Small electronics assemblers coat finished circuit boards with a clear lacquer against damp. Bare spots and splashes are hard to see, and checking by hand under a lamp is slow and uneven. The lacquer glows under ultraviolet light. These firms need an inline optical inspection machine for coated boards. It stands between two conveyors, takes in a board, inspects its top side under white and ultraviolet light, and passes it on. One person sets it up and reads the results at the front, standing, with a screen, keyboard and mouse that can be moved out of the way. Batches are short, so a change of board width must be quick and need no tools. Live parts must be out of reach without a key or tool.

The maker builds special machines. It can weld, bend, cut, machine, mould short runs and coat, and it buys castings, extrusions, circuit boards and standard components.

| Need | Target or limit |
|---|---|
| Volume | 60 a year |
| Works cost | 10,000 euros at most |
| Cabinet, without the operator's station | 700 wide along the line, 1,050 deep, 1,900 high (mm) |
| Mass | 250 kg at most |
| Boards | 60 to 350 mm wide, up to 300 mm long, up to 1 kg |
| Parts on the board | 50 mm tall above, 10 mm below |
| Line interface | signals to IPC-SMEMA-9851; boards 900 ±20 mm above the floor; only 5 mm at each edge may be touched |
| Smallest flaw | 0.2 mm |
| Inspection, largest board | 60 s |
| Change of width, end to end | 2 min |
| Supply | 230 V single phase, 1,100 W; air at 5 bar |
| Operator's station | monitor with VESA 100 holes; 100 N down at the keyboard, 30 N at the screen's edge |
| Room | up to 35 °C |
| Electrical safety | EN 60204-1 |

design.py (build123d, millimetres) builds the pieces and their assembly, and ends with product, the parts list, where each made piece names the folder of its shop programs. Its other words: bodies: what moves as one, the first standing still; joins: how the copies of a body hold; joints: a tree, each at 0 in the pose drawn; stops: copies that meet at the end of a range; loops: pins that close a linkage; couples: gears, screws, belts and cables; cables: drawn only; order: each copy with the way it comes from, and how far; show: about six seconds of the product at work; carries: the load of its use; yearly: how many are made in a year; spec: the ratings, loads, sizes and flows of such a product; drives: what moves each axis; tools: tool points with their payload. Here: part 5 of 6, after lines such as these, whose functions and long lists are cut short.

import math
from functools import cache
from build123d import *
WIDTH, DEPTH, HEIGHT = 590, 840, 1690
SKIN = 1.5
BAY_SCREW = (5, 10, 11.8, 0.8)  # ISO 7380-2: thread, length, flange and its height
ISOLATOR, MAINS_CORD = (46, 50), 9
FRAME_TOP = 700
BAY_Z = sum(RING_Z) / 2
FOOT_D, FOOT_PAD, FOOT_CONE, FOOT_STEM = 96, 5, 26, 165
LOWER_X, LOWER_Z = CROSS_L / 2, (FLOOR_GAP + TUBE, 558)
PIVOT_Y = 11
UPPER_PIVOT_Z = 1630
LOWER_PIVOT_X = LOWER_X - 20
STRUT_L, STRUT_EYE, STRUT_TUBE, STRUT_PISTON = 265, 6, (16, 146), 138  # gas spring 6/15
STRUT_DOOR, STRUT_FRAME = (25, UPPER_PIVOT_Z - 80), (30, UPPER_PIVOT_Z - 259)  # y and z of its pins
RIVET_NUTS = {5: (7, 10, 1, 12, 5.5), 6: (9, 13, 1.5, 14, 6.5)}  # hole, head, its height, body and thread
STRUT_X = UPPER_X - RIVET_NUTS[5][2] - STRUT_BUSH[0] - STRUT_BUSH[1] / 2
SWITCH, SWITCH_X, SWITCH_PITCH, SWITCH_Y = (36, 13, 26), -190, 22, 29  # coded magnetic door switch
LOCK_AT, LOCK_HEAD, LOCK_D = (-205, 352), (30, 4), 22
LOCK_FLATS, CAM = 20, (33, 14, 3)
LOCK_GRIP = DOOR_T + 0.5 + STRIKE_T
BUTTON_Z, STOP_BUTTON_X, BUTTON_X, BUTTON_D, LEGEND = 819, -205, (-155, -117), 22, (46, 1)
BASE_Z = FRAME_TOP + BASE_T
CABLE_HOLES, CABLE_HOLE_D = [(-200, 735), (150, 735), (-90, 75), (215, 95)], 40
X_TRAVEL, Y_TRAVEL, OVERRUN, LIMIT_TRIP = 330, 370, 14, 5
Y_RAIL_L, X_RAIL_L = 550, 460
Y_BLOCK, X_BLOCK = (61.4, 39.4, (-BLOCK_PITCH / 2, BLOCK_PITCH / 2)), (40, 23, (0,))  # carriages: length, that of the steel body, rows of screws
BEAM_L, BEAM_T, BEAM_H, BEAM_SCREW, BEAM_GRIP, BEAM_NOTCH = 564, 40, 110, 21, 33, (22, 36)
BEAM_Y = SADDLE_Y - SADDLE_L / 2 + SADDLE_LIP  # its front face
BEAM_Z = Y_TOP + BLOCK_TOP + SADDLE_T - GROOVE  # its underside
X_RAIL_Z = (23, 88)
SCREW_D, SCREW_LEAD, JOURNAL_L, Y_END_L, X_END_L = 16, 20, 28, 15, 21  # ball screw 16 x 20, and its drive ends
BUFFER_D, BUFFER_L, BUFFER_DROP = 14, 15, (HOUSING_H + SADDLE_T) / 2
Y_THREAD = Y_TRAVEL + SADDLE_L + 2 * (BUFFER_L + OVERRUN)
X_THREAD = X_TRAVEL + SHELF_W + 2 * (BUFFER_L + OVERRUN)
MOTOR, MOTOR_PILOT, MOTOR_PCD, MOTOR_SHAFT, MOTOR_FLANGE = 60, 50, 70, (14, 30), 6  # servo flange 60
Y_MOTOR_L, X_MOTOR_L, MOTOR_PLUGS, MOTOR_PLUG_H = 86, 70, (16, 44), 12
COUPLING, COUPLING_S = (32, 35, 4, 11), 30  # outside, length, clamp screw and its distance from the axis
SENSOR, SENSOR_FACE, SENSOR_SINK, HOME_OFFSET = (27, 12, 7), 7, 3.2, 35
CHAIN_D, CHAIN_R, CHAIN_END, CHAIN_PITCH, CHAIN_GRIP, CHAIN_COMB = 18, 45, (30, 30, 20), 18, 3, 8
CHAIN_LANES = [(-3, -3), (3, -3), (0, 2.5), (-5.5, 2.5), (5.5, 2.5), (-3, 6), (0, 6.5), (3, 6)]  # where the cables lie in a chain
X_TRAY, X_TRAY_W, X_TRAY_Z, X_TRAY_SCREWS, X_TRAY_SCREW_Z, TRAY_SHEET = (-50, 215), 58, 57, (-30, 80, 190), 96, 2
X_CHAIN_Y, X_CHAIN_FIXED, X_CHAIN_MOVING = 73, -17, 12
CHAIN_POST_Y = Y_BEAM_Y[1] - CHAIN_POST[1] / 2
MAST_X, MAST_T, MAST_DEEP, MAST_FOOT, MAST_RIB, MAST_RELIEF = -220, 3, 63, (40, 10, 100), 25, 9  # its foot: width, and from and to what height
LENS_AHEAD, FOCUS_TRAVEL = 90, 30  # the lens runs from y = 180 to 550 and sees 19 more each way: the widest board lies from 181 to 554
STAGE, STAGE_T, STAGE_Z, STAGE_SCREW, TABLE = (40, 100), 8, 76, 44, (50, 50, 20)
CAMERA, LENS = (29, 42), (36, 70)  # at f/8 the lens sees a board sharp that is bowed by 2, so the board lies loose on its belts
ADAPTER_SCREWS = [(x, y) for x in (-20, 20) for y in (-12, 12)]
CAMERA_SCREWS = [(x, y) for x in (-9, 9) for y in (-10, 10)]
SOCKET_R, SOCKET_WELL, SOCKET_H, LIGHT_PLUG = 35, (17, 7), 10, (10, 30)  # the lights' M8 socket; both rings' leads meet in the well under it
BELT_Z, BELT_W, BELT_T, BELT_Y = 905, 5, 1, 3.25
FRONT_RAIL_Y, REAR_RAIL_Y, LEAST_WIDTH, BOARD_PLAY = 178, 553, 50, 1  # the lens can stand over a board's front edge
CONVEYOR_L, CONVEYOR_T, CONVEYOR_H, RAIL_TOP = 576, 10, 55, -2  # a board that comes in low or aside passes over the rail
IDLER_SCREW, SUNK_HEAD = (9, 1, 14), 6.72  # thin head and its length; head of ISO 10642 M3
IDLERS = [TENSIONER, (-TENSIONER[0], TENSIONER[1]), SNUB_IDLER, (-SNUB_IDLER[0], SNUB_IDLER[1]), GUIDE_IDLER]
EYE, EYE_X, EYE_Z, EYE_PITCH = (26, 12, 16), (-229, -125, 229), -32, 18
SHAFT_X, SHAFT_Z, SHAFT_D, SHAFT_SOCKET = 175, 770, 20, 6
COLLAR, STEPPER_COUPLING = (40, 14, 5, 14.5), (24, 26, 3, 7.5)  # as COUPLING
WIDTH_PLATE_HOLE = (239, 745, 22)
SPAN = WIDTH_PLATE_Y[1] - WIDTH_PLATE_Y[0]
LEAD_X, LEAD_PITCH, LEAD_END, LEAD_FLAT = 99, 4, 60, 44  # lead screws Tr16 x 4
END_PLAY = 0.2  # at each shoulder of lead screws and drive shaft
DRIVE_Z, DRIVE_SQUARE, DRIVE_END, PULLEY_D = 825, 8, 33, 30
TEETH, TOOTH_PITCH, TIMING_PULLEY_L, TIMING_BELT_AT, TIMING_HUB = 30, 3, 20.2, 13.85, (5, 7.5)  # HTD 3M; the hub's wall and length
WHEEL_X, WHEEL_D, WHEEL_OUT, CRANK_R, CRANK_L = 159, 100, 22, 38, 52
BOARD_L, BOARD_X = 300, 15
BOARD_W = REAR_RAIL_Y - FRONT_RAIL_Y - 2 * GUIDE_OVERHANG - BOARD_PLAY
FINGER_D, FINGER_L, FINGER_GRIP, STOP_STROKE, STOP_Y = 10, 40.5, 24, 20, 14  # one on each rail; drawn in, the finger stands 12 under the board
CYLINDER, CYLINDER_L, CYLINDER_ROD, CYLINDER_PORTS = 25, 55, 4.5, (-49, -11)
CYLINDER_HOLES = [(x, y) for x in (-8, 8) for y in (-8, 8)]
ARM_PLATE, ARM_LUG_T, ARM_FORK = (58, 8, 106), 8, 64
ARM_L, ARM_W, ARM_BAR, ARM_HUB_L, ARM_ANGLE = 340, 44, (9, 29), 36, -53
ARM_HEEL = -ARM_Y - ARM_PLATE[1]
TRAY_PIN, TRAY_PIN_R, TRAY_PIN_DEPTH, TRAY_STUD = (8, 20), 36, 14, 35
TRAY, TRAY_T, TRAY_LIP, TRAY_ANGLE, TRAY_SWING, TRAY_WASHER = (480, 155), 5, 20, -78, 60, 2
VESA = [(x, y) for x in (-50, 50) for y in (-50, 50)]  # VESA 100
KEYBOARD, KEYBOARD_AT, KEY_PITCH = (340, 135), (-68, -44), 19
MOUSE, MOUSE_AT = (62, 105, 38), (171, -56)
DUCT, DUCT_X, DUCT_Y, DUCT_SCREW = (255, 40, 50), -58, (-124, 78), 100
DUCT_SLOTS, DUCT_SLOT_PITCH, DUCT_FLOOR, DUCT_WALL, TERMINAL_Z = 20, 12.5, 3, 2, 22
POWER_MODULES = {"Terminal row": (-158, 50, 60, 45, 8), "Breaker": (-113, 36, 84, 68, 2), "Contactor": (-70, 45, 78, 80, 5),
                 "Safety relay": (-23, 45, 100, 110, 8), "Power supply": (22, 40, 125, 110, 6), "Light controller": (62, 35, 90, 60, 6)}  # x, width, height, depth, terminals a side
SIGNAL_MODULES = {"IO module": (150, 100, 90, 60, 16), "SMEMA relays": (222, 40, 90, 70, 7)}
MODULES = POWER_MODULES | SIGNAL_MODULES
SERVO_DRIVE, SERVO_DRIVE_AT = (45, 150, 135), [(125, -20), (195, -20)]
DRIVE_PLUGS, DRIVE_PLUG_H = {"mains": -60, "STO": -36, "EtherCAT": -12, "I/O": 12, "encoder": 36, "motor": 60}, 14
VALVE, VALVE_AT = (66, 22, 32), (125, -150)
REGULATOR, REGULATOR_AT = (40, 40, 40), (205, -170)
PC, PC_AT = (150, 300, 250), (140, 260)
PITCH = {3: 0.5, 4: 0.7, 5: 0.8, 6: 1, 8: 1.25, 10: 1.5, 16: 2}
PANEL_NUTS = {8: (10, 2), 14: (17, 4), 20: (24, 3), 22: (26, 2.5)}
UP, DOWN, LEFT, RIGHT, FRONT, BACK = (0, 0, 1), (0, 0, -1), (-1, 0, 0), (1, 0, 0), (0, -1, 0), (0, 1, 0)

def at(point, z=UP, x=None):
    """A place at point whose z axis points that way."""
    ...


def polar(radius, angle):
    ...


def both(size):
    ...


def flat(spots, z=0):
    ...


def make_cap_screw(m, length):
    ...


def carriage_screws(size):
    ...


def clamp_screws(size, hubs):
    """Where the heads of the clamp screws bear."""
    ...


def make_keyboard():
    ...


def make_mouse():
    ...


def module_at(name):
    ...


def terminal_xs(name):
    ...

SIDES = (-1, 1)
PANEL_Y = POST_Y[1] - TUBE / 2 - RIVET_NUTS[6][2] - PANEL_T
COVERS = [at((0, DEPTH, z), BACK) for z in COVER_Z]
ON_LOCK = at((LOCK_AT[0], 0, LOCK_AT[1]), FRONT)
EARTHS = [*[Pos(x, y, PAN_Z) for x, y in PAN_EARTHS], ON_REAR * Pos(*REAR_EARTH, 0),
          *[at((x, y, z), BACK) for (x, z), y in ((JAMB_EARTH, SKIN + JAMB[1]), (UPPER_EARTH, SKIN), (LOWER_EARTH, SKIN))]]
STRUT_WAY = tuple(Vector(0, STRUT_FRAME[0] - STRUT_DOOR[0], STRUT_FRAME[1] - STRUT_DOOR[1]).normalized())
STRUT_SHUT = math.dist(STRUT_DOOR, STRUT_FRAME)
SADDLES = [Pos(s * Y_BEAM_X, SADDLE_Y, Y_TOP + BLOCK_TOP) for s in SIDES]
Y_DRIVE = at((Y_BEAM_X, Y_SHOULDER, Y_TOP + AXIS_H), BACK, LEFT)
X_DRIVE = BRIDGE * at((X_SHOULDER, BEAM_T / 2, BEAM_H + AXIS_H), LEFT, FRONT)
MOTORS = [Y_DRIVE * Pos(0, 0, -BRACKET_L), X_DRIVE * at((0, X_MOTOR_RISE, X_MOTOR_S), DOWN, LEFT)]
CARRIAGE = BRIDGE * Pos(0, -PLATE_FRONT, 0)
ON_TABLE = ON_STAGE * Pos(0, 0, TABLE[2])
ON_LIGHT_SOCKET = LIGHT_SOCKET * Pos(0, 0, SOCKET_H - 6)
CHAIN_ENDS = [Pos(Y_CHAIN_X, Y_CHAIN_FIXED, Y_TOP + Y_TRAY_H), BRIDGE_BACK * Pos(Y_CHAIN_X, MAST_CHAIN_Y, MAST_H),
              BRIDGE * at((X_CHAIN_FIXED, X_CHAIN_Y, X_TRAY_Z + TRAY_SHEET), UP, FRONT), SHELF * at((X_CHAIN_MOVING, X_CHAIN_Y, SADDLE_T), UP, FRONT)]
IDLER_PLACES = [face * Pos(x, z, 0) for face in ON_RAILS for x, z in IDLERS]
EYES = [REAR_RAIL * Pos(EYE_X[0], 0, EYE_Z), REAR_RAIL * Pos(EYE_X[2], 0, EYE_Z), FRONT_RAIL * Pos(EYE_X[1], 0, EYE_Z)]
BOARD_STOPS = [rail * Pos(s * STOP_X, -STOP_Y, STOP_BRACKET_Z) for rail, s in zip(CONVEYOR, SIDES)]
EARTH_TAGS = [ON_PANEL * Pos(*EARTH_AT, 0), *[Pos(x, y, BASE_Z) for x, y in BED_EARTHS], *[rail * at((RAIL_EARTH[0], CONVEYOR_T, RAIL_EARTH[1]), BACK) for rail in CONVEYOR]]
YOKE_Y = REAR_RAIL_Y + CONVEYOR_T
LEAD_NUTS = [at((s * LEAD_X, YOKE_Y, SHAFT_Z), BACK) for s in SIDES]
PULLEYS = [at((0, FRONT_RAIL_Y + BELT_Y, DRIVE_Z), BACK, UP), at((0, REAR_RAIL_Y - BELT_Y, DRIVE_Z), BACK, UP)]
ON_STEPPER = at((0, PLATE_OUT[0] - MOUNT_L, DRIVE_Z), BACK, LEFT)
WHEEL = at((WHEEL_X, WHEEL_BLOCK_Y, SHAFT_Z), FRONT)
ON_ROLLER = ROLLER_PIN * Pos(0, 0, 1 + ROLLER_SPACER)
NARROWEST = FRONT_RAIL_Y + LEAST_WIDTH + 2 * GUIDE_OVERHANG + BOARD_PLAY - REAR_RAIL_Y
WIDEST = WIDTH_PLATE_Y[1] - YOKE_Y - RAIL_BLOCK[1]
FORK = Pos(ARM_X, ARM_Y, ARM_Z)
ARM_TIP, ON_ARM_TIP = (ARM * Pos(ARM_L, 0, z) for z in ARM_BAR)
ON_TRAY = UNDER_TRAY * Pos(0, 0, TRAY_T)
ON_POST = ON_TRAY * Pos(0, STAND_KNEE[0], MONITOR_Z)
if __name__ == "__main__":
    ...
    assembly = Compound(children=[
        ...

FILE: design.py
        *[ON_POST * at((x, TRAY_T, z), BACK) * make_cap_screw(4, 12) for x, z in VESA],  # Monitor screw
        ON_TRAY * Pos(*KEYBOARD_AT, 0) * make_keyboard(),  # Keyboard-1
        ON_TRAY * Pos(*MOUSE_AT, 0) * make_mouse(),  # Mouse-1
    ])


# ================================================================ product
def copies(name, count=1, lot=0):
    """The names of one lot of copies."""
    return [f"{name}-{lot * count + k + 1}" for k in range(count)]


def ones(*names, lot=0):
    return [f"{name}-{lot + 1}" for name in names]


def point(place, x=0, y=0, z=0):
    return [round(v, 3) for v in (place * Pos(x, y, z)).position]


def heading(place, way):
    return [round(v, 5) for v in (place * Pos(*way)).position - place.position]


def made(material, finish, *names):
    return {name: {"folder": name.lower().replace(" ", "_"), "material": material, "finish": finish} for name in names}


def standard(size, *names, **more):
    return {name: {"bought": size, **more} for name in names}


def unit(name, material, finish, grams, *threads, **more):
    return {"bought": name, "material": material, "finish": finish, "grams": grams, **({"threads": list(threads)} if threads else {}), **more}


def thread(male, d, start, way, length, pitch=None):
    return {"male": male, "d": d, "pitch": pitch or PITCH[d], "from": list(start), "to": list(Vector(start) + Vector(way) * length)}


def outer(d, z0, z1, pitch=None):
    return thread(True, d, (0, 0, z0), UP, z1 - z0, pitch)


def inner(d, z0, z1, pitch=None):
    return thread(False, d, (0, 0, z0), UP, z1 - z0, pitch)


def tapped(m, spots, way, depth):
    return [thread(False, m, spot, way, depth) for spot in spots]


def clamp_threads(size, hubs):
    return tapped(size[2], [(x, -0.5, z) for x, _, z in clamp_screws(size, hubs)], FRONT, size[0] / 3)


def panel_nut(m, pitch, grams=4):
    across_flats, high = PANEL_NUTS[m]
    return unit(f"hex lock nut M{m}x{pitch}, {across_flats} across flats, {high} high", "brass", "nickel", grams, inner(m, 0, high, pitch))


def timing_pulley(bore, grams):
    wall, hub = TIMING_HUB
    return unit(f"timing pulley HTD 3M, {TEETH} teeth, 9 mm belt, bore {bore}", "aluminium", "aluminium", grams, *tapped(4, [(bore / 2 + wall, 0, hub / 2)], LEFT, wall))


def rivet_nut(m, grams):
    body, threaded = RIVET_NUTS[m][3:]
    return unit(f"blind rivet nut M{m}, flat head, sheet 0.5-3, steel", "steel", "zinc steel", grams, inner(m, -body, threaded - body))


def weld_stud(m, length, grams):
    return unit(f"weld stud M{m} x {length}, ISO 13918 PT, steel 4.8, copper plated", "mild steel S235", "copper plated steel", grams, outer(m, 2, length))


STEEL, SHEET, ALUMINIUM, ACETAL = "mild steel S235", "steel DC01", "aluminium 6061-T6", "acetal (POM)"
WHITE, DARK, BLACK, PALE, GREY = "#f7f8f2 paint", "#4a4d4a paint", "#1c1d1e paint", "#e4e6e2 anodised aluminium", "#8f9390 plastic"
BLACK_PLASTIC = "black plastic"
Y_RAIL_UNIT = f"profile rail 15, {Y_RAIL_L} long, with two carriages, 11.4 kN each"
X_RAIL_UNIT = f"profile rail 15, {X_RAIL_L} long, with two short carriages, 5.3 kN each"
Y_SCREW_UNIT, X_SCREW_UNIT = (f"ball screw and nut 16 x 20, thread {length} long, 7 kN" for length in (Y_THREAD, X_THREAD))
Y_SERVO, X_SERVO = (f"AC servo motor 230 V {rating}, 3000 rpm, flange 60, 17-bit absolute encoder" for rating in ("400 W 1.27 N m", "200 W 0.64 N m"))
LEAD_UNIT = f"trapezoidal lead screw Tr16 x 4, thread {SPAN - 2 * END_PLAY} long, ends machined, with flanged bronze nut"
STEPPER_UNIT = "NEMA 23 stepper motor 56 x 56, shaft 8, 1.2 N m, 2.8 A"
CYLINDER_UNIT = "compact air cylinder 12 x 20, inside thread M3"
STRUT_UNIT = f"gas spring with eyes 6/15, stroke 100, length {STRUT_L}, 120 N"
STAGE_UNIT = "dovetail stage 50 x 50, travel 30, self-locking feed screw"
FOOT_UNIT = f"levelling foot {FOOT_D}, stem M16, with rubber pad"
FAN_UNIT = "axial fan 120 x 120 x 25 with brushless motor, 24 V 4 W, 135 m3/h"
STOP_UNIT = "emergency stop button 22 mm, one-piece body, twist release, 2 NC"
LOCK_UNIT = "quarter-turn lock 22 mm, with keyed wing knob"
WHEEL_UNIT = f"dished handwheel {WHEEL_D} with handle, bore 10, keyway 3"
MONITOR_UNIT = "LCD monitor 19 inch, 12 V 20 W, VESA 100"
BEARING_UNIT = "angular contact bearing 7001, 12 x 28 x 8, ground for pairing"
DUCT_UNIT = "slotted wiring duct 40 x 50 with lid"
ROLLER_UNIT = "smooth belt roller 16 x 10 on two ball bearings, bore 5"

PIECES = {
    **made(STEEL, WHITE, "Post", "Cross rail", "Side rail", "Bay jamb", "Foot plate", "Post cap", "Lock strike", "Door jamb", "Door sill", "Door stop", "Panel ledge", "Shell lug", "Strut lug",
           "Nut plate", "Catch plate", "Side rib"),
    **made(SHEET, WHITE, "Floor pan", "Left side panel", "Right side panel", "Front panel", "Hood", "Rear panel", "Rear cover", "Control panel", "Upper door", "Lower door", "Window frame"),
    **made(SHEET, BLACK, "X chain tray", "Y chain tray", "Chain mast", "Camera cover"),
    **made("structural steel S355", DARK, "Tray", "Monitor post"),
    **made(STEEL, "zinc steel", "Electrical panel"),
    **made(ALUMINIUM, PALE, "Base plate", "Riser leg", "Width plate", "Rail block", "Handwheel block"),
    **made(ALUMINIUM, "aluminium", "Left Y beam", "Right Y beam", "Nut yoke", "Edge guide", "Drive pulley", "Stop bracket", "Bearing spacer", "Handle bar", "Stepper mount"),
    **made(ALUMINIUM, "grey anodised aluminium", "Conveyor rail"),
    **made(ALUMINIUM, "black anodised aluminium", "Left saddle", "Right saddle", "Bridge beam", "Y motor bracket", "X motor bracket", "Bearing cover", "Bearing clamp", "End support",
           "Nut housing", "Chain post", "Carriage plate", "Carriage shelf", "Camera adapter", "Light bracket", "Light housing", "Idler", "Shaft cap"),
    **made(ALUMINIUM, DARK, "Arm"),
    **made(ALUMINIUM, WHITE, "Arm bracket"),
    **made(ACETAL, BLACK_PLASTIC, "Handle end", "Belt strip", "End guard", "Stop finger"),
    **made("phosphor bronze", "bronze", "Pivot bush", "Strut bush"),
    **made("steel C45", "blackened steel", "Drive shaft", "Handwheel shaft"),
    **made("acrylic", "#50548f plastic", "Window"),
    **made("FR4", "white plastic", "White ring", "UV ring"),
    **made("PC V0", "clear", "Bay cover", "Isolator cover"),
    **made(STEEL, WHITE, "Bay lug"),

    **standard("ISO4762 M3x8", "Ring screw"),
    **standard("ISO4762 M3x10", "Axis sensor screw", "Stepper coupling screw"),
    **standard("ISO4762 M3x12", "Guard screw"),
    **standard("ISO4762 M3x16", "Camera screw"),
    **standard("ISO4762 M3x20", "Board sensor screw"),
    **standard("ISO4762 M3x30", "Finger screw", "Door switch screw"),
    **standard("ISO4762 M4x6", "DIN rail screw", "Unit screw"),
    **standard("ISO4762 M4x8", "Computer screw", "Earth screw"),
    **standard("ISO4762 M4x10", "X tray screw", "Y tray screw"),
    **standard("ISO4762 M4x12", "Saddle screw", "Carriage screw", "Handwheel screw", "Monitor screw", "Servo coupling screw"),
    **standard("ISO4762 M4x16", "Stage screw", "Light housing screw", "Guide screw", "Cylinder screw", "Shaft cap screw"),
    **standard("ISO4762 M4x20", "Y rail screw", "X rail screw", "Ball nut screw", "Adapter screw", "Lead nut screw"),
    **standard("ISO4762 M4x30", "Stop bracket screw"),
    **standard("ISO4762 M4x45", "Fan screw"),
    **standard("ISO4762 M4x55", "Stepper screw"),
    **standard("ISO4762 M5x12", "Mast screw", "Ball bush screw"),
    **standard("ISO4762 M5x16", "Y motor screw", "Conveyor rail screw", "Collar screw"),
    **standard("ISO4762 M5x20", "Light bracket screw"),
    **standard("ISO4762 M5x25", "Shelf screw", "X motor screw"),
    **standard("ISO4762 M5x45", "Roller screw"),
    **standard("ISO4762 M5x55", "Housing screw"),
    **standard("ISO4762 M6x20", "Handle screw", "Panel screw", "Lug screw"),
    **standard("ISO4762 M6x25", "Support screw", "X bracket screw", "Width plate screw"),
    **standard("ISO4762 M6x35", "Handwheel block screw"),
    **standard("ISO4762 M6x45", "Bridge screw", "Chain post screw"),
    **standard("ISO4762 M6x50", "Y bracket screw"),
    **standard("ISO4762 M8x25", "Leg screw", "Guide shaft screw"),
    **standard("ISO4762 M8x45", "Beam screw"),
    **standard("ISO4762 M10x35", "Base screw"),
    **standard("ISO7380 M3x8", "Door magnet screw", "Door catch screw", "Socket screw"),
    **standard("ISO10642 M3x12", "Strip screw"),
    **standard("ISO7380 M4x6", "Control panel screw", finish=WHITE),
    **standard("ISO7380 M4x8", "Rear cover screw", "Duct screw", "Camera cover screw", "Isolator cover screw"),
    **standard("ISO7380 M4x10", "Lead clip screw", "Cable clip screw"),
    **standard("ISO7380 M4x12", "Bearing cover screw", "Chain end screw"),
    **standard("ISO7380 M4x25", "Bearing clamp screw"),
    **standard("ISO7380 M5x10", "Monitor post screw", "Lock cam screw"),
    **standard("ISO7380 M5x20", "Pivot screw"),
    **standard("ISO7380 M5x30", "Strut screw"),
    **standard("ISO7380 M6x20", "Arm bracket screw"),
    **standard("ISO4026 M4x5", "Timing pulley screw", "X pulley screw", "Drive pulley screw"),
    **standard("ISO4032 M3", "Socket nut"),
    **standard("ISO4032 M4", "Fan nut", "Window nut", "Isolator cover nut"),
    **standard("ISO4032 M5", "Tensioner nut"),
    **standard("ISO4032 M6", "Earth nut", "Handle nut"),
    **standard("ISO4032 M16", "Foot nut"),
    **standard("ISO4035 M12x1", "Bearing nut"),
    **standard("ISO10511 M4", "Chain end nut"),
    **standard("ISO7040 M5", "Strut nut", "X motor nut", "Roller nut"),
    **standard("ISO7040 M8", "Tray nut"),
    **standard("ISO7040 M10", "Arm pivot nut"),
    **standard("CLINCH M4", "Clinch nut", "Pan nut"),
    **standard("ISO2338 5x16", "Leg dowel", "Plate dowel"),
    **standard("ISO2338 8x20", "Tray stop pin"),
    **standard("ISO7089 M5", "X motor washer", "Roller washer"),
    **standard("ISO7089 M6", "Handle washer"),
    **standard("ISO7089 M8", "Tray washer"),
    **standard("NYLON M12", "Arm washer"),
    **standard("DIN137 M8", "Tray wave washer"),
    **standard("DIN137 M12", "Arm wave washer"),
    **standard("BEARING 625", "Idler bearing", "Idler bearing ring"),
    **standard("BEARING 608", "Shaft bearing", "Shaft bearing ring"),
    **standard("BEARING 6000", "Floating bearing", "Floating bearing ring", "Width bearing", "Width bearing ring"),
    **standard("BEARING 6902", "Pulley bearing", "Pulley bearing ring"),

    "Foot": unit(FOOT_UNIT, "steel", "chrome", 520, outer(16, FOOT_CONE + 10, FOOT_STEM)),
    "Foot pad": unit(FOOT_UNIT, "rubber", "#c39a55 rubber", 40),
    "Batten": unit("pine batten 45 x 18 x 330", "pine", "pine", 135, prop=True),
    "Coated board": unit(f"coated circuit board {BOARD_L} x {BOARD_W:g}", "FR4", "#c9a36a plastic", 400, prop=True),
    **{name: unit("heavy washer DIN 7349 M6, 6.4 x 17 x 3", "steel", "zinc steel", 4.6) for name in ("Lug washer", "Handwheel block washer")},
    "Bay cover screw": unit("flanged button head socket screw ISO 7380-2 M5 x 10, with nylon locking patch", "steel", "zinc steel", 2.7, outer(BAY_SCREW[0], -BAY_SCREW[1], 0)),
    "Post nut": rivet_nut(6, 4.3),
    "Door nut": rivet_nut(5, 2),
    "Earth stud": weld_stud(6, 12, 2.8),
    "Stud tag": unit("ring terminal M6 for an earth wire", "copper", "tin", 0.6),
    "Duct": unit(DUCT_UNIT, "PVC", GREY, 95),
    "Duct lid": unit(DUCT_UNIT, "PVC", GREY, 35),
    "DIN rail": unit("DIN rail 35 x 7.5, 280 long", "steel", "zinc steel", 90),
    "Signal rail": unit("DIN rail 35 x 7.5, 150 long", "steel", "zinc steel", 48),
    "Terminal row": unit("row of eight DIN terminals, 4 mm2, with three earth terminals", "PA6", GREY, 80),
    "Breaker": unit("circuit breaker 2-pole, 230 V C10", "PA6", "#c9ccc8 plastic", 230),
    "Contactor": unit("contactor 4-pole, 12 A, coil 24 V, with mirror contact", "PA6", "#5c605e plastic", 380),
    "Safety relay": unit("safety relay 24 V, two channels, feedback loop, two instant and three delayed contacts 6 A", "PA6", "#a9aca6 plastic", 320),
    "Power supply": unit("DIN power supply 230 V to 24 V 5 A", "aluminium", "aluminium", 600),
    "Light controller": unit("LED strobe controller 24 V, two constant-current channels to 0.5 A and 48 V, camera trigger output", "PA6", GREY, 160),
    "IO module": unit("EtherCAT I/O module 24 V, 8 inputs, 8 outputs, one step and direction output, 32 terminals", "PA6", GREY, 280),
    "SMEMA relays": unit("relay interface 24 V, four isolated channels, for SMEMA", "PA6", GREY, 130),
    "X servo drive": unit("AC servo drive 230 V 200 W, 5.8 A peak, EtherCAT, 24 V logic supply, two-channel safe torque off", "aluminium", "#5c605e plastic", 850),
    "Y servo drive": unit("AC servo drive 230 V 400 W, 10 A peak, EtherCAT, 24 V logic supply, two-channel safe torque off", "aluminium", "#5c605e plastic", 900),
    "Stepper driver": unit("stepper driver 24 V, 4.2 A peak", "aluminium", BLACK, 230),
    "Mains filter": unit("mains filter 250 V 10 A", "steel", "zinc steel", 200),
    "Air valve": unit("solenoid valve 5/2, 24 V 2.5 W, M5 ports", "aluminium", "aluminium", 120),
    "Air regulator": unit("air regulator, 0.5 to 8 bar", "aluminium", "aluminium", 190),
    "Earth tag": unit("ring terminal M4 for the earth wire", "copper", "tin", 0.35),
    "Computer": unit("industrial PC 230 V 250 W, with EtherCAT master and camera port", "steel", BLACK, 6000),
    "Bed bushing": unit("rubber cable bushing for a 40 mm hole, bore 35, 20 mm plate", "rubber", "black rubber", 11),
    "Y rail": unit(Y_RAIL_UNIT, "bearing steel", "ground steel", 800),
    "X rail": unit(X_RAIL_UNIT, "bearing steel", "ground steel", 665),
    "Y rail carriage": unit(Y_RAIL_UNIT, "bearing steel", "ground steel", 180, *tapped(4, carriage_screws(Y_BLOCK), DOWN, 5)),
    "X rail carriage": unit(X_RAIL_UNIT, "bearing steel", "ground steel", 110, *tapped(4, carriage_screws(X_BLOCK), DOWN, 5)),
    "Fixed bearing": unit(BEARING_UNIT, "bearing steel", "ground steel", 15),
    "Fixed bearing ring": unit(BEARING_UNIT, "bearing steel", "ground steel", 7),
    "Y ball screw": unit(Y_SCREW_UNIT, "bearing steel", "bright steel", 870, outer(12, -JOURNAL_L, -18, 1)),
    "X ball screw": unit(X_SCREW_UNIT, "bearing steel", "bright steel", 700, outer(12, -JOURNAL_L, -18, 1)),
    "Y ball nut": unit(Y_SCREW_UNIT, "bearing steel", "grey steel", 250),
    "X ball nut": unit(X_SCREW_UNIT, "bearing steel", "grey steel", 250),
    "Nut spacer": unit("ground spacer ring 12 x 17 x 6, steel", "steel", "ground steel", 5),
    "Servo coupling": unit("disc coupling 32 x 35 with clamping hubs, bores 10 and 14, 4 N m", "aluminium", "aluminium", 58, *clamp_threads(COUPLING, 2)),
    "Y motor": unit(Y_SERVO, "steel and aluminium", BLACK, 1060),
    "Y motor shaft": unit(Y_SERVO, "steel", "ground steel", 88),
    "X motor": unit(X_SERVO, "steel and aluminium", BLACK, 760),
    "X motor shaft": unit(X_SERVO, "steel", "ground steel", 78),
    "Screw circlip": unit("shaft circlip DIN 471 10 x 1, groove 9.6 x 1.1", "spring steel", "blackened spring steel", 0.4, flexible=True),
    "Handwheel circlip": unit("shaft circlip DIN 471 10 x 1, groove 9.6 x 1.1", "spring steel", "blackened spring steel", 0.4, flexible=True),
    "Pulley circlip": unit("shaft circlip DIN 471 15 x 1, groove 14.3 x 1.1", "spring steel", "blackened spring steel", 0.7, flexible=True),
    "Buffer": unit(f"urethane buffer {BUFFER_D} x {BUFFER_L} with stud M4", "rubber", "black rubber", 4, outer(4, -8, 0)),
    "Axis sensor": unit("flat inductive proximity sensor 24 V, range 4", "PBT", "#d8a020 plastic", 6),
    "Sensor dog": unit("hexagon standoff M4 x 17 + 8, steel", "steel", "zinc steel", 6, outer(4, -8, 0)),
    "Chain end": unit("end bracket of cable chain 18 x 25, R45, with strain relief comb", "PA6", BLACK_PLASTIC, 15),
    "Focus stage": unit(STAGE_UNIT, "aluminium", BLACK, 130),
    "Focus table": unit(STAGE_UNIT, "aluminium", BLACK, 70, *tapped(4, flat(ADAPTER_SCREWS, TABLE[2]), DOWN, 9)),
    "Camera": unit("colour camera 5 MP, 2/3 inch, 29 x 29 x 42, C-mount, trigger input, power over its data cable 3 W", "aluminium", "#3a3c40 paint", 80, inner(25.4, 0, 6, 0.794),
                   *tapped(3, [(x, CAMERA[0] / 2, CAMERA[1] / 2 + z) for x, z in CAMERA_SCREWS], FRONT, 4)),
    "Lens": unit("C-mount lens 35 mm with iris, filter thread M30.5", "aluminium", BLACK, 130, outer(25.4, 0, 4, 0.794), inner(30.5, -LENS[1], 4 - LENS[1], 0.5)),
    "UV filter": unit("ultraviolet cut filter M30.5 x 0.5", "glass", BLACK, 8, outer(30.5, 0, 2.5, 0.5)),
    "Thermal pad": unit("insulating thermal pad, 3 W/mK, die-cut ring 73 x 94 x 0.5", "silicone", "grey rubber", 3),
    "Light socket": unit("panel socket M8 x 1, 4 pins, keyed, with leads", "brass", "nickel", 4, outer(8, -7, 0, 1), outer(8, 2, SOCKET_H, 1)),
    "Light socket nut": panel_nut(8, 1, 0.6),
    "Light plug": unit("moulded plug M8 x 1, 4 pins, on a chain-rated lead", "PVC", BLACK_PLASTIC, 4, inner(8, 0, 6, 1)),
    "Lead clip": unit("nylon P-clip 4 mm, M4, black", "PA6", BLACK_PLASTIC, 0.6),
    "Idler screw": unit("thin-head socket screw M5 x 14, head 9 x 1", "alloy steel", "zinc steel", 2.4, outer(5, -IDLER_SCREW[2], 0)),
    "Idler shim": unit("shim ring 5 x 8 x 1, steel", "steel", "bright steel", 0.3),
    "Conveyor belt": unit("elastic antistatic flat belt 5 x 1, spliced endless", "rubber", "black rubber", 8),
    "Board sensor": unit("photoelectric sensor, diffuse, 24 V, range 30", "PBT", "#23242c plastic", 10),
    "Guide shaft": unit(f"hardened shaft 20 h6 x {SPAN + 2 * SHAFT_SOCKET}, both ends tapped M8", "hardened shaft steel", "chrome", 1125, inner(8, 0, 20),
                        inner(8, SPAN + 2 * SHAFT_SOCKET - 20, SPAN + 2 * SHAFT_SOCKET)),
    "Stop collar": unit("slit clamping collar 20 x 40 x 14", "aluminium", "aluminium", 32, *clamp_threads(COLLAR, 1)),
    "Ball bush": unit("linear ball bush 20 x 32 x 42, flanged, 882 N", "bearing steel", "ground steel", 180),
    "Lead screw": unit(LEAD_UNIT, "steel C45", "bright steel", 620),
    "Lead nut": unit(LEAD_UNIT, "bronze", "bronze", 120),
    "Timing pulley": timing_pulley(10, 23),
    "X pulley": timing_pulley(10, 23),
    "Motor pulley": timing_pulley(MOTOR_SHAFT[0], 22),
    "X belt": unit("timing belt HTD 3M, 9 wide, endless, 225 long, 75 teeth", "rubber", "black rubber", 4),
    "Tension roller": unit(ROLLER_UNIT, "bearing steel", "ground steel", 8),
    "Roller sleeve": unit(ROLLER_UNIT, "bearing steel", "ground steel", 3),
    "Roller spacer": unit("steel round spacer M5 x 10, plain, outside 8", "steel", "zinc steel", 2.2),
    "Link belt": unit("timing belt HTD 3M, 9 wide, endless, 489 long, 163 teeth", "rubber", "black rubber", 10),
    "Hand belt": unit("timing belt HTD 3M, 9 wide, endless, 210 long, 70 teeth", "rubber", "black rubber", 4),
    "Handwheel key": unit("feather key 3 x 3 x 16, round ends", "steel C45", "bright steel", 1),
    "Handwheel": unit(WHEEL_UNIT, "bakelite", BLACK_PLASTIC, 150),
    "Handwheel ring": unit(WHEEL_UNIT, "steel", "chrome", 14),
    "Stepper": unit(STEPPER_UNIT, "laminated steel", BLACK, 680),
    "Stepper shaft": unit(STEPPER_UNIT, "steel", "ground steel", 19),
    "Stepper coupling": unit("disc coupling 24 x 26 with clamping hubs, bores 8 and 8, 2 N m", "aluminium", "aluminium", 24, *clamp_threads(STEPPER_COUPLING, 2)),
    "Stop cylinder": unit(CYLINDER_UNIT, "aluminium", "aluminium", 88, *tapped(4, flat(CYLINDER_HOLES), DOWN, 8)),
    "Stop rod": unit(CYLINDER_UNIT, "stainless steel", "stainless steel", 11, inner(3, CYLINDER_ROD + STOP_STROKE - 8, CYLINDER_ROD + STOP_STROKE)),
    "Door seal": unit("self-adhesive open-cell foam strip 12 x 6", "foam", "light grey rubber", 3),
    "Fan": unit(FAN_UNIT, "PBT", BLACK_PLASTIC, 102),
    "Fan rotor": unit(FAN_UNIT, "PBT", "dark grey plastic", 70),
    "Fan filter": unit("filter guard for a 120 fan", "ABS", BLACK_PLASTIC, 40),
    "Fan guard": unit("finger guard for a 120 fan", "ABS", BLACK_PLASTIC, 22),
    "Isolator": unit("isolating switch 2-pole 20 A, 22 mm", "PA6", BLACK_PLASTIC, 90, outer(22, 0, 8, 1)),
    "Isolator knob": unit("red handle for a 22 mm isolating switch", "PA6", "red plastic", 25, inner(22, 0, 10, 1)),
    "SMEMA socket": unit("square-flange receptacle CPC size 17, 14 pins, for SMEMA", "PA6", BLACK_PLASTIC, 18),
    "Gland": unit("cable gland M20 x 1.5, cable 7 to 13 mm, nylon", "PA6", "light grey plastic", 13, outer(20, -9, 0, 1.5)),
    "Gland nut": panel_nut(20, 1.5),
    "Air inlet": unit("push-in bulkhead fitting for 6 mm hose, M14 x 1", "brass", "nickel", 24, outer(14, -16, 0, 1)),
    "Air inlet nut": panel_nut(14, 1),
    "Grommet": unit("rubber grommet for a 20 mm hole, bore 15, 1.5 mm sheet", "rubber", "black rubber", 2),
    "Pan grommet": unit("rubber grommet for a 20 mm hole, bore 15, 2 mm sheet", "rubber", "black rubber", 2),
    "Panel grommet": unit("rubber grommet for a 20 mm hole, bore 15, 4 mm sheet", "rubber", "black rubber", 2),
    "Stop legend": unit("yellow legend disc for a 22 mm stop button", "PVC", "#f2cf45 plastic", 2),
    "Emergency stop": unit(STOP_UNIT, "PA6", "light grey plastic", 24, outer(22, -14, 0, 1)),
    "Emergency stop head": unit(STOP_UNIT, "PA6", "#d8343a plastic", 12),
    "Push button": unit("metal push button 22 mm, 1 NO, 24 V", "stainless steel", "stainless steel", 30, outer(22, -16, 0, 1)),
    "Button nut": panel_nut(22, 1),
    "Window stud": weld_stud(4, 12, 1),
    "Gas spring": unit(STRUT_UNIT, "mild steel S235", "black paint", 70),
    "Gas spring rod": unit(STRUT_UNIT, "steel C35", "chrome", 36),
    "Door switch": unit("coded magnetic safety switch, 2 NC, 24 V", "PBT", "red plastic", 25),
    "Door magnet": unit("coded magnet for a safety switch", "PBT", "red plastic", 20, *tapped(3, [(x, 0, 0) for x in both(SWITCH_PITCH)], UP, 8)),
    "Door catch": unit("magnetic catch 32 x 13, 3 kg", "ABS", "white plastic", 7.5),
    "Lock": unit(LOCK_UNIT, "zinc", "chrome", 50, outer(22, -LOCK_GRIP, 0, 1)),
    "Lock plug": unit(LOCK_UNIT, "zinc", "chrome", 75, inner(5, 0.2 - LOCK_GRIP - CAM[2], 12 - LOCK_GRIP - CAM[2])),
    "Lock nut": panel_nut(22, 1),
    "Lock cam": unit("flat cam 33 for a quarter-turn lock", "steel", "zinc steel", 11),
    "Arm pivot": unit("shoulder screw 12 x 80, M10, ISO 7379, 12.9", "alloy steel", "bright steel", 95, outer(10, -ARM_FORK - 2 * ARM_LUG_T - 16, -ARM_FORK - 2 * ARM_LUG_T)),
    "Cable clip": unit("nylon P-clip 12 mm, M4, black", "PA6", BLACK_PLASTIC, 2.5),
    "Tray friction washer": unit("nylon friction washer 10 x 40 x 2", "PA6", BLACK_PLASTIC, 2.7),
    "Tray stud": weld_stud(8, TRAY_STUD, 12),
    "Monitor": unit(MONITOR_UNIT, "ABS", "#5b5f5d plastic", 1700, *tapped(4, [(x, 0, z) for x, z in VESA], FRONT, 10)),
    "Monitor screen": unit(MONITOR_UNIT, "glass", "#727672 plastic", 1300),
    "Keyboard": unit("compact USB keyboard", "ABS", "#4f524c plastic", 480),
    "Mouse": unit("USB mouse", "ABS", "#4f524c plastic", 85),
}


def joined(kind, first, others):
    return [[first, other, kind] for other in others]


def paired(kind, firsts, seconds):
    return [[a, b, kind] for a, b in zip(firsts, seconds)]


SIDE_PANELS = ones("Left side panel", "Right side panel")

# Welds: MIG fillets on the frame, TIG stitches on shell and doors, plug welds at the nut plate, capacitor discharge for the studs.
# The screws of gantry, head, conveyor and door pivots, the set screws and the bearing nuts go in with medium thread locker.
JOINS = [
    *[join for post in ones("Post") + ["Post-3"] for join in joined("weld", post, copies("Cross rail", 3))],
    *[join for post in ("Post-2", "Post-4") for join in joined("weld", post, ["Cross rail-4", "Cross rail-5"])],
    *[join for side in range(2) for post in copies("Post", 2, side) for join in joined("weld", post, copies("Side rail", 2, side))],
    *[join for jamb in copies("Bay jamb", 2) for join in joined("weld", jamb, copies("Side rail", 2))],
    *paired("weld", copies("Bay lug", 8), ["Bay jamb-1"] * 3 + ["Side rail-2", "Side rail-1"] + ["Bay jamb-2"] * 3),
    *paired("weld", copies("Post", 4), copies("Foot plate", 4)),
    *paired("weld", copies("Post", 4), copies("Post cap", 4)),
    *joined("weld", "Floor pan-1", ["Side rail-1", "Side rail-3"]),
    ["Post-1", "Lock strike-1", "weld"],
    *joined("press", "Floor pan-1", copies("Pan nut", 4)),
    *paired("weld", ones("Floor pan", "Floor pan", "Rear panel", "Door jamb", "Upper door", "Lower door"), copies("Earth stud", 6)),
    *paired("crimp", copies("Post nut", 4), ["Post-2"] * 2 + ["Post-4"] * 2),
    *paired("crimp", copies("Door nut", 6), copies("Door jamb", 2) * 2 + copies("Cross rail", 2)),
    ["Batten-1", "Floor pan-1", "rests"], ["Batten-2", "Batten-1", "rests"],
    *joined("snap", "DIN rail-1", ones(*POWER_MODULES)),
    *joined("snap", "Signal rail-1", ones(*SIGNAL_MODULES)),
    *paired("snap", copies("Duct lid", 2), copies("Duct", 2)),
    *paired("press", copies("Leg dowel", 8), ones("Base plate") * 4 + ones("Left Y beam") * 2 + ones("Right Y beam") * 2),
    *joined("press", "Base plate-1", copies("Plate dowel", 2)),
    *joined("clamp", "Servo coupling-1", ones("Y ball screw", "Y motor shaft")),
    *joined("clamp", "Stepper coupling-1", ones("Stepper shaft", "Drive shaft")),
    *paired("clamp", copies("Stop collar", 2), copies("Guide shaft", 2)),
    *paired("press", copies("Idler", 10), copies("Idler bearing", 10)),
    ["Handwheel circlip-1", "Handwheel shaft-1", "snap"],
    *[join for side in SIDE_PANELS for join in joined("weld", side, ones("Front panel", "Hood", "Rear panel"))],
    *joined("weld", "Hood-1", ones("Rear panel", "Door sill") + copies("Door jamb", 2)),
    *paired("weld", copies("Door jamb", 2) + copies("Side rib", 2), SIDE_PANELS * 2),
    *joined("weld", "Door sill-1", copies("Door jamb", 2)),
    ["Nut plate-1", "Door jamb-2", "weld"],
    *paired("weld", copies("Door stop", 3), copies("Door jamb", 2) + ones("Door sill")),
    *paired("glue", copies("Door seal", 3), copies("Door stop", 3)),
    *joined("weld", "Front panel-1", copies("Panel ledge", 2) + copies("Shell lug", 2)),
    *joined("weld", "Rear panel-1", copies("Shell lug", 2, 1)),
    *joined("press", "Rear panel-1", copies("Clinch nut", 12)),
    *joined("weld", "Upper door-1", copies("Window stud", 10) + copies("Strut lug", 2) + copies("Catch plate", 2)),
    ["Tray stop pin-1", "Arm-1", "press"], ["Tray stud-1", "Tray-1", "weld"],
    ["Keyboard-1", "Tray-1", "rests"], ["Mouse-1", "Tray-1", "rests"],
]


def lots(lot, counts):
    return [copy for name, count in counts.items() for copy in copies(name, count, lot)]


ROTOR = {"Fixed bearing ring": 2, "Nut spacer": 1, "Bearing nut": 1, "Floating bearing ring": 1, "Screw circlip": 1}
STATOR = {"Fixed bearing": 2, "Bearing clamp": 1, "Bearing clamp screw": 4, "End support": 1, "Floating bearing": 1, "Support screw": 2, "Buffer": 2,
          "Axis sensor": 3, "Axis sensor screw": 3}
SLIDER = {"Nut housing": 1, "Ball nut screw": 4, "Housing screw": 2, "Sensor dog": 1}
RAIL_SET = {"Conveyor rail": 1, "Conveyor rail screw": 6, "Edge guide": 1, "Guide screw": 4, "Belt strip": 1, "Strip screw": 4, "End guard": 2, "Guard screw": 4,
            "Idler shim": 5, "Idler bearing ring": 5, "Idler screw": 5, "Tensioner nut": 1, "Conveyor belt": 1, "Stop bracket": 1, "Stop bracket screw": 2, "Stop cylinder": 1, "Cylinder screw": 4}
EARTH_SET = ("Earth stud", "Stud tag", "Earth nut")

BODIES = {
    "frame": ["Base plate-1"],
    "bridge": lots(0, SLIDER) + lots(1, STATOR) + ones("Y ball nut", "Left saddle", "Right saddle", "Bridge beam", "X motor bracket", "X motor", "X belt", "X chain tray", "Chain mast")
    + lots(0, {"Y rail carriage": 4, "Saddle screw": 16, "Bridge screw": 4, "X rail": 2, "X rail screw": 16, "X bracket screw": 4, "X motor screw": 4, "X motor washer": 4, "X motor nut": 4,
               "X tray screw": 3, "Mast screw": 2}) + ["Chain end-2", "Chain end-3"] + copies("Chain end screw", 8)[2:6] + copies("Chain end nut", 6)[2:],
    "Y screw": lots(0, ROTOR) + ones("Y ball screw", "Y motor shaft", "Servo coupling") + copies("Servo coupling screw", 2),
    "carriage": lots(1, SLIDER) + ones("X ball nut", "Carriage plate", "Carriage shelf", "Focus stage", "Light bracket", "Light housing", "White ring", "UV ring", "Thermal pad",
                                       "Light socket", "Light socket nut", "Light plug", "Lead clip", "Lead clip screw")
    + lots(0, {"X rail carriage": 4, "Carriage screw": 8, "Shelf screw": 4, "Stage screw": 2, "Camera cover": 2, "Camera cover screw": 4, "Light bracket screw": 2, "Light housing screw": 4, "Ring screw": 6})
    + lots(3, {"Chain end": 1, "Chain end screw": 2}),
    "X screw": lots(1, ROTOR) + ones("X ball screw", "X pulley", "X pulley screw"),
    "X rotor": ones("X motor shaft", "Motor pulley") + ["X pulley screw-2"],
    "camera": ones("Focus table", "Camera adapter", "Camera", "Lens", "UV filter") + lots(0, {"Adapter screw": 4, "Camera screw": 4}),
    "rear rail": lots(1, RAIL_SET) + ones("Earth tag", "Earth screw", lot=5) + ones("Nut yoke", "Pulley bearing") + ["Bearing cover-2"] + copies("Bearing cover screw", 4, 1)
    + lots(0, {"Board sensor": 2, "Board sensor screw": 4, "Rail block": 2, "Ball bush": 2, "Ball bush screw": 8, "Lead nut": 2, "Lead nut screw": 8}),
    "tension roller": ones("Tension roller"),
    "left lead screw": ones("Lead screw", "Width bearing ring", "Timing pulley", "Timing pulley screw") + ["Width bearing ring-3"],
    "right lead screw": ["Lead screw-2", "Width bearing ring-2", "Width bearing ring-4", "Timing pulley-2", "Timing pulley-3", "Timing pulley screw-2", "Timing pulley screw-3"],
    "handwheel": ones("Handwheel", "Handwheel ring", "Handwheel screw", "Handwheel key", "Handwheel shaft", "Handwheel circlip") + copies("Width bearing ring", 2, 2)
    + ones("Timing pulley", "Timing pulley screw", lot=3),
    "drive shaft": ones("Drive shaft", "Drive pulley", "Drive pulley screw", "Stepper shaft", "Stepper coupling") + lots(0, {"Shaft bearing ring": 2, "Stepper coupling screw": 2}),
    "rear pulley": ["Drive pulley-2"] + ones("Pulley bearing ring", "Pulley circlip"),
    **{f"idler {k + 1}": ones("Idler", "Idler bearing", lot=k) for k in range(10)},
    **{name: ones("Stop rod", "Stop finger", "Finger screw", lot=k) for k, name in enumerate(("finger", "rear finger"))},
    "board": ones("Coated board"),
    "upper door": ones("Upper door", "Window", "Window frame", "Handle bar", "Door magnet") + ones(*EARTH_SET, lot=4)
    + lots(0, {"Window stud": 10, "Window nut": 10, "Handle end": 2, "Handle screw": 2, "Handle washer": 2, "Handle nut": 2, "Strut lug": 2, "Strut bush": 2, "Strut screw": 2, "Strut nut": 2, "Catch plate": 2, "Door magnet screw": 2}),
    **{f"{side} strut{part}": ones(f"Gas spring{part}", lot=k) for k, side in enumerate(("left", "right")) for part in ("", " rod")},
    "lower door": ones("Lower door", "Lock", "Lock nut") + ones(*EARTH_SET, lot=5),
    "cam": ones("Lock plug", "Lock cam", "Lock cam screw"),
    "mushroom": ones("Emergency stop head"),
    **{f"{level} fan": ones("Fan rotor", lot=k) for k, level in enumerate(("lower", "upper"))},
    "arm": ones("Arm", "Tray stop pin", "Tray friction washer") + lots(0, {"Cable clip": 2, "Cable clip screw": 2}),
    "tray": ones("Tray", "Tray stud", "Tray wave washer", "Tray washer", "Tray nut", "Monitor post", "Monitor", "Monitor screen", "Keyboard", "Mouse")
    + lots(0, {"Monitor post screw": 4, "Monitor screw": 4}),
}


def joint(name, kind, on, moves, where, axis, span=None, **more):
    return {"name": name, "type": kind, "on": on, "moves": moves, "at": list(where), "axis": list(axis), **({"range": list(span)} if span else {}), **more}


def door_swing():
    """The upper door opens until its gas springs are at their full length."""
    door, frame = (Vector(y - PIVOT_Y, z - UPPER_PIVOT_Z) for y, z in (STRUT_DOOR, STRUT_FRAME))
    spread = math.acos((door.length**2 + frame.length**2 - STRUT_L**2) / (2 * door.length * frame.length))
    return round(math.degrees(spread) + door.get_angle(frame) - 0.01, 2)


DOOR_SWING = door_swing()
LOWER_SWING = round(2 * math.degrees(math.atan((LOWER_X - LOWER_PIVOT_X) / PIVOT_Y)), 1)
BOARD_ENTRY, BOARD_EXIT = (end - BOARD_X for end in both(CONVEYOR_L + BOARD_L))
STOPS_DOWN = {"stop": -STOP_STROKE, "rear stop": -STOP_STROKE}
PLATE_CORNER = Vector(ARM_PLATE[0] / 2, ARM_HEEL)
ARM_SWING = (-90 - ARM_ANGLE, round(math.degrees(math.acos(ARM_W / 2 / PLATE_CORNER.length) - math.atan2(PLATE_CORNER.X, PLATE_CORNER.Y)) - ARM_ANGLE, 1))
JOINTS = [
    joint("Y", "slide", "frame", "bridge", point(SADDLES[1]), BACK, both(Y_TRAVEL)),
    joint("Y screw", "hinge", "frame", "Y screw", point(Y_DRIVE), FRONT),
    joint("X", "slide", "bridge", "carriage", point(CARRIAGE, z=sum(X_RAIL_Z) / 2), RIGHT, both(X_TRAVEL)),
    joint("X screw", "hinge", "bridge", "X screw", point(X_DRIVE), LEFT),
    joint("X rotor", "hinge", "bridge", "X rotor", point(MOTORS[1]), LEFT),
    joint("focus", "slide", "carriage", "camera", point(ON_TABLE), UP, both(FOCUS_TRAVEL), holds_by=ones("Focus stage", "Focus table")),
    joint("width", "slide", "frame", "rear rail", (0, YOKE_Y, SHAFT_Z), BACK, (NARROWEST, WIDEST), after={"board": BOARD_ENTRY}),
    joint("right lead screw", "hinge", "frame", "right lead screw", point(LEAD_NUTS[1]), BACK),
    joint("left lead screw", "hinge", "frame", "left lead screw", point(LEAD_NUTS[0]), BACK),
    joint("tension roller", "hinge", "frame", "tension roller", point(ON_ROLLER), BACK),
    joint("handwheel", "hinge", "frame", "handwheel", point(WHEEL), BACK),
    joint("conveyor", "hinge", "frame", "drive shaft", point(ON_STEPPER), BACK),
    joint("rear pulley", "slide", "drive shaft", "rear pulley", point(PULLEYS[1]), BACK, (NARROWEST, WIDEST)),
    *[joint(f"idler {k + 1}", "hinge", "frame" if k < len(IDLERS) else "rear rail", f"idler {k + 1}", point(place), BACK) for k, place in enumerate(IDLER_PLACES)],
    joint("stop", "slide", "frame", "finger", point(BOARD_STOPS[0]), UP, (-STOP_STROKE, 0)),
    joint("rear stop", "slide", "rear rail", "rear finger", point(BOARD_STOPS[1]), UP, (-STOP_STROKE, 0)),

    joint("board", "slide", "frame", "board", (0, FRONT_RAIL_Y, BELT_Z), RIGHT, (BOARD_ENTRY, BOARD_EXIT), after=STOPS_DOWN, comes_out=True),
    # The gas springs hold it open; shut, it is held by the two magnetic catches as well
    joint("upper door", "hinge", "frame", "upper door", (0, PIVOT_Y, UPPER_PIVOT_Z), LEFT, (0, DOOR_SWING), holds_by=ones("Gas spring", "Gas spring rod")),
    *[joint(f"{side} strut", "hinge", "upper door", f"{side} strut", (s * STRUT_X, *STRUT_DOOR), RIGHT) for s, side in zip(SIDES, ("left", "right"))],
    *[joint(f"{side} strut rod", "slide", f"{side} strut", f"{side} strut rod", (s * STRUT_X, *STRUT_FRAME), STRUT_WAY, (-2, STRUT_L - STRUT_SHUT)) for s, side in zip(SIDES, ("left", "right"))],
    joint("lower door", "hinge", "frame", "lower door", (LOWER_PIVOT_X, PIVOT_Y, LOCK_AT[1]), UP, (0, LOWER_SWING), after={"lock": 90}, holds_by=ones("Lock cam", "Lock strike")),
    joint("lock", "hinge", "lower door", "cam", point(ON_LOCK), BACK, (0, 90)),
    joint("emergency stop", "slide", "frame", "mushroom", (STOP_BUTTON_X, 0, BUTTON_Z), BACK, (0, 5)),
    *[joint(f"{level} fan", "hinge", "frame", f"{level} fan", point(cover), BACK) for level, cover in zip(("lower", "upper"), COVERS)],
    # The wave washers only take up the play; most of the friction comes from the station's weight on the nylon washers
    joint("arm", "hinge", "frame", "arm", point(FORK), UP, ARM_SWING, holds_by=ones("Arm wave washer", "Arm")),
    joint("tray", "hinge", "arm", "tray", point(ARM_TIP), UP, (-TRAY_SWING, TRAY_SWING), holds_by=ones("Tray wave washer", "Arm")),
]
STOPS = [
    {"joint": "focus", "at": FOCUS_TRAVEL / 2, "between": ones("Focus table", "Focus stage")},
    {"joint": "focus", "at": -FOCUS_TRAVEL / 2, "between": ones("Focus table", "Focus stage")},
    {"joint": "width", "at": NARROWEST, "between": ones("Ball bush", "Stop collar")},
    {"joint": "width", "at": WIDEST, "between": ["Rail block-1", "Width plate-2"]},
    {"joint": "upper door", "at": 0, "between": ones("Catch plate", "Door catch")},
    {"joint": "upper door", "at": DOOR_SWING, "between": ones("Gas spring", "Gas spring rod")},
    {"joint": "lower door", "at": 0, "between": ones("Lower door", "Lock strike")},
    {"joint": "lower door", "at": LOWER_SWING, "between": ones("Lower door", "Front panel")},
    *[{"joint": "lock", "at": angle, "between": ones("Lock cam", "Lock")} for angle in (0, 90)],
    *[{"joint": "arm", "at": angle, "between": ones("Arm", "Arm bracket")} for angle in ARM_SWING],
    *[{"joint": "tray", "at": s * TRAY_SWING, "between": ones("Tray", "Tray stop pin")} for s in SIDES],
]
LOOPS = [
    *[{"between": [f"{side} strut rod", "frame"], "at": [s * STRUT_X, *STRUT_FRAME], "axis": list(RIGHT)} for s, side in zip(SIDES, ("left", "right"))],
    {"between": ["rear pulley", "rear rail"], "at": [0, YOKE_Y, DRIVE_Z], "axis": list(BACK)},
]
COUPLES = [
    *[{"follows": f"{axis} screw", "drive": axis, "ratio": 360 / SCREW_LEAD, "between": ones(f"{axis} ball screw", f"{axis} ball nut"), "unit": True} for axis in "YX"],
    {"follows": "X rotor", "drive": "X screw", "between": ["Motor pulley-1", "X pulley-1"], "belt": "X belt-1"},
    {"follows": "right lead screw", "drive": "width", "ratio": -360 / LEAD_PITCH, "between": ["Lead screw-2", "Lead nut-2"], "unit": True},
    {"follows": "left lead screw", "drive": "right lead screw", "between": ["Timing pulley-1", "Timing pulley-2"], "belt": "Link belt-1"},
    {"follows": "handwheel", "drive": "right lead screw", "between": ["Timing pulley-4", "Timing pulley-3"], "belt": "Hand belt-1"},
    # No belt is crossed: the tension roller and the snub and guide idlers turn the other way since they run on its back
    {"follows": "tension roller", "drive": "right lead screw", "between": ["Tension roller-1", "Timing pulley-2"], "belt": "Link belt-1", "crossed": True},
    *[{"follows": f"idler {k + 1}", "drive": "conveyor", "between": [f"Idler-{k + 1}", f"Drive pulley-{k // 5 + 1}"], "belt": f"Conveyor belt-{k // 5 + 1}", "crossed": k % 5 > 1} for k in range(10)],
]


def thrust(torque):
    """Of a ball screw that is 90 % efficient."""
    return round(0.9 * torque * 2 * math.pi * 1000 / SCREW_LEAD)


DRIVE_LIST = [
    {"joint": "Y", "by": ones("Y motor", "Y motor shaft"), "rated": thrust(1.27), "peak": thrust(3.8), "speed": 720},
    {"joint": "X", "by": ones("X motor", "X motor shaft"), "rated": thrust(0.64), "peak": thrust(1.9), "speed": 720},
    # The stepper holds 1.2 N m and runs with half of it; a cylinder pushes 56 N at 5 bar, and is loaded to half of it.
    # The front rail's sensor slows the belts to 100 mm/s before a board meets the stops.
    {"joint": "conveyor", "by": ones("Stepper", "Stepper shaft"), "rated": 0.6, "peak": 1.2, "speed": 1900},
    *[{"joint": name, "by": ones("Stop cylinder", "Stop rod", lot=k), "rated": 28, "peak": 56, "speed": 100} for k, name in enumerate(STOPS_DOWN)],
    *[{"joint": f"{level} fan", "by": ones("Fan", "Fan rotor", lot=k), "rated": 0.008, "peak": 0.015, "speed": 13800} for k, level in enumerate(("lower", "upper"))],
]


# ================================================================ cables
def stations(body, d, corners):
    """Points and headings along a run of straights, whose corners are bent to four diameters."""
    corners = [Vector(c) for c in corners]
    legs = [b - a for a, b in zip(corners, corners[1:])]
    ways = [leg.normalized() for leg in legs]
    points = [(corners[0], ways[0])]
    for k, corner in enumerate(corners[1:-1]):
        room = min(legs[k].length * (0.95 if k == 0 else 0.49), legs[k + 1].length * (0.95 if k == len(legs) - 2 else 0.49))
        reach = min(room, 4 * d * math.tan(math.radians(ways[k].get_angle(ways[k + 1])) / 2))
        if reach > 0.1:
            points += [(corner - ways[k] * reach, ways[k]), (corner + ways[k + 1] * reach, ways[k + 1])]
    return [[body, [round(v, 2) for v in p], [round(v, 4) for v in way]] for p, way in points + [(corners[-1], ways[-1])]]


def cable(d, *runs, finish="black rubber"):
    """Each run is a body and the corners on it; a bare list of corners lies on the frame."""
    runs = [run if isinstance(run, tuple) else ("frame", run) for run in runs]
    return {"d": d, "finish": finish, "through": [station for body, corners in runs for station in stations(body, d, corners)]}


def course(start, *moves):
    """Corners from a start: each move gives the new x, y or z, and None for what stays."""
    corners = [tuple(start)]
    for move in moves:
        corners.append(tuple(old if new is None else new for old, new in zip(corners[-1], move)))
    return corners


def to_x(x):
    return x, None, None


def to_y(y):
    return None, y, None


def to_z(z):
    return None, None, z


WIRE_Y = PANEL_Y - TERMINAL_Z
DUCT_Z = {-1: BAY_Z + DUCT_Y[0], 1: BAY_Z + DUCT_Y[1]}
DUCT_ENDS = (DUCT_X - DUCT[0] / 2, DUCT_X + DUCT[0] / 2)
LEFT_HOLE, RIGHT_HOLE, FRONT_HOLE, ARM_HOLE = CABLE_HOLES
UNDER_BED, OVER_BED = FRAME_TOP - 30, BASE_Z + 25
PLUG_Y = PANEL_Y - SERVO_DRIVE[2] - DRIVE_PLUG_H
PC_BACK = PC_AT[1] + PC[1] / 2


def slot_x(x):
    return DUCT_X + DUCT_SLOT_PITCH * (math.floor((x - DUCT_X) / DUCT_SLOT_PITCH) + 0.5)


def to_duct(x, z, duct):
    """From a terminal through the nearest slot to the middle of a duct."""
    s = math.copysign(1, DUCT_Z[duct] - z)
    return course((x, WIRE_Y, z), to_z(z + 3 * s), (slot_x(x), None, DUCT_Z[duct] - s * (DUCT[1] / 2 + 3)), to_z(DUCT_Z[duct]))


def terminal(name, k, duct=1):
    """The signal rail has no ducts: its upper wires rise to the bed, its lower ones drop to the level of the upper duct."""
    (x, y), high = module_at(name), MODULES[name][2]
    x, z = x + terminal_xs(name)[k], BAY_Z + y + duct * high / 2
    return to_duct(x, z, duct) if name in POWER_MODULES else course((x, WIRE_Y, z), to_z(z + 25 if duct > 0 else DUCT_Z[1]))


def unit_terminal(spot, size, x):
    return to_duct(spot[0] + x, BAY_Z + spot[1] - size[1] / 2, 1)


def wire(start, end, finish="dark grey rubber"):
    return cable(2.5, start + end[::-1], finish=finish)


def out_of_duct(start, end):
    """On from a terminal and out of the duct's left (0) or right (1) end."""
    return start + course(start[-1], to_x(DUCT_ENDS[end] + (18 if end else -18)))[1:]


def go_on(corners, *moves):
    return corners + course(corners[-1], *moves)[1:]


def earth_tag(k, side):
    return point(EARTHS[k], 5.5 * side, 0, 1.5)


def drive_plug(axis, name):
    return SERVO_DRIVE_AT["XY".index(axis)][0], PLUG_Y, BAY_Z + SERVO_DRIVE_AT[0][1] + DRIVE_PLUGS[name]


def from_drive(axis, name, ahead):
    """From a drive's plug up to the bed's underside."""
    return course(drive_plug(axis, name), to_y(PLUG_Y - ahead), to_z(UNDER_BED - 20))


def to_drive(start, axis, name, ahead):
    """From a lower terminal of the DIN rail to a drive's plug."""
    x, y, z = drive_plug(axis, name)
    return go_on(out_of_duct(start, 1), to_y(y - ahead), to_z(z), to_x(x), to_y(y))


def motor_plug(axis, k):
    return point(MOTORS["YX".index(axis)], 0, MOTOR / 2 + MOTOR_PLUG_H, MOTOR_PLUGS[k] - (Y_MOTOR_L if axis == "Y" else X_MOTOR_L))


def up_through(hole, lane, z):
    """The moves from under the bed through one of its holes; lanes lie side by side in it."""
    x, y = polar(11, 51 * lane)
    return (hole[0] + x, hole[1] + y, None), to_z(z)


def under_bed(name, k, end):
    return go_on(out_of_duct(terminal(name, k), end) if name in POWER_MODULES else terminal(name, k), to_y(690), to_z(UNDER_BED))


def to_front(name, k, lane):
    """From a terminal under the bed to its front hole."""
    return go_on(under_bed(name, k, 0), *up_through(FRONT_HOLE, lane, OVER_BED + 6 * lane))


def to_rear(name, k, lane, z):
    """From a terminal through the bed's right rear hole."""
    return go_on(under_bed(name, k, 1), *up_through(RIGHT_HOLE, lane, z))


def to_slack(corners, aside):
    """On through the rear width plate to the loop that lets the rear rail travel."""
    return go_on(corners, to_x(SIDE_HOLE_X + aside), to_y(560), (SIDE_HOLE_X + 12, 500, BASE_Z + 4), to_y(400))


def from_valve(s, z):
    return go_on(course((VALVE_AT[0] + 25 + 5 * s, PANEL_Y - VALVE[2], VALVE_Z), to_y(PLUG_Y - 70), to_z(UNDER_BED - 40)), *up_through(RIGHT_HOLE, 4.5 + s / 2, z))


def tag_edge(k, x, y):
    """The rim of an earth tag that looks that way."""
    return point(EARTH_TAGS[k], 4.5 * x, 4.5 * y, 1.5)


def in_chain_end(k, lane, y):
    """A point on a cable's lane through a chain's end; the upper run lies upside down."""
    x, z = (0, 0) if lane is None else CHAIN_LANES[lane]
    return point(CHAIN_ENDS[k], x, y, CHAIN_GRIP + CHAIN_D / 2 + (-z if k % 2 else z))


def to_bridge(corners, lane, z):
    """The runs from under the bed through the Y chain, and down the mast to z."""
    (x, y, high), start, row = in_chain_end(0, lane, CHAIN_END[1] / 2), in_chain_end(1, lane, CHAIN_END[1] / 2), min(lane, 3)
    on_frame = go_on(corners, *up_through(LEFT_HOLE, row, 830), to_y(CHAIN_POST_Y - 24), to_z(1240), to_x(x), to_z(high - 38), to_y(y - 70), to_z(high), to_y(y))
    return on_frame, course(start, to_y(start[1] - 85 + 7 * row), to_x(MAST_X + 58 - 7 * row), to_y(BEAM_Y + BEAM_T + 68), to_z(z))


def to_x_motor(k, name):
    on_frame, on_mast = to_bridge(from_drive("X", name, 55 - 25 * k), k, 1135 + 8 * k)
    x, y, z = motor_plug("X", k)
    return on_frame, ("bridge", go_on(on_mast, to_x(x), to_z(z + 40), to_y(y), to_z(z)))


def to_x_sensor(sensor, lane):
    on_frame, on_mast = to_bridge(from_drive("X", "I/O", 15), lane, BEAM_Z + X_TRAY_Z + 16)
    x, y, z = point(sensor, -5, SENSOR[1] / 2, 5)
    return on_frame, ("bridge", go_on(on_mast, to_y(BEAM_Y + X_CHAIN_Y - 20), to_z(z), to_x(x), to_y(y)))


def to_head(corners, lane, end, *more):
    """The runs through both chains, over the carriage and down to end."""
    (x, y, z), start = in_chain_end(2, lane, CHAIN_END[1] / 2), in_chain_end(3, lane, CHAIN_END[1] / 2)
    on_frame, on_mast = to_bridge(corners, lane, z)
    on_carriage = course(start, to_x(start[0] - 54), to_z(start[2] + 55), (end[0], end[1], None), to_z(end[2]), *more)
    return on_frame, ("bridge", go_on(on_mast, to_y(y), to_x(x))), ("carriage", on_carriage)


def chain(k, bodies, way):
    ends = [in_chain_end(k + n, None, CHAIN_END[1] / 2) for n in range(2)]
    return {"d": CHAIN_D, "finish": BLACK_PLASTIC, "through": [[bodies[0], ends[0], list(way)], [bodies[1], ends[1], list(opposite(way))]]}


def opposite(way):
    return tuple(-v for v in way)


LIGHT_PLUG_TOP = point(ON_LIGHT_SOCKET, z=LIGHT_PLUG[1])
SIDE_HOLE_X, SIDE_HOLE_Z = WIDTH_PLATE_HOLE[:2]
ISOLATOR_Y = DEPTH - SKIN - ISOLATOR[1]
EYE_LEADS = [point(eye, 0, -EYE[1] / 2 - 3, -EYE[2] / 2) for eye in EYES]
VALVE_Z = BAY_Z + VALVE_AT[1]
REGULATOR_Z = BAY_Z + REGULATOR_AT[1]
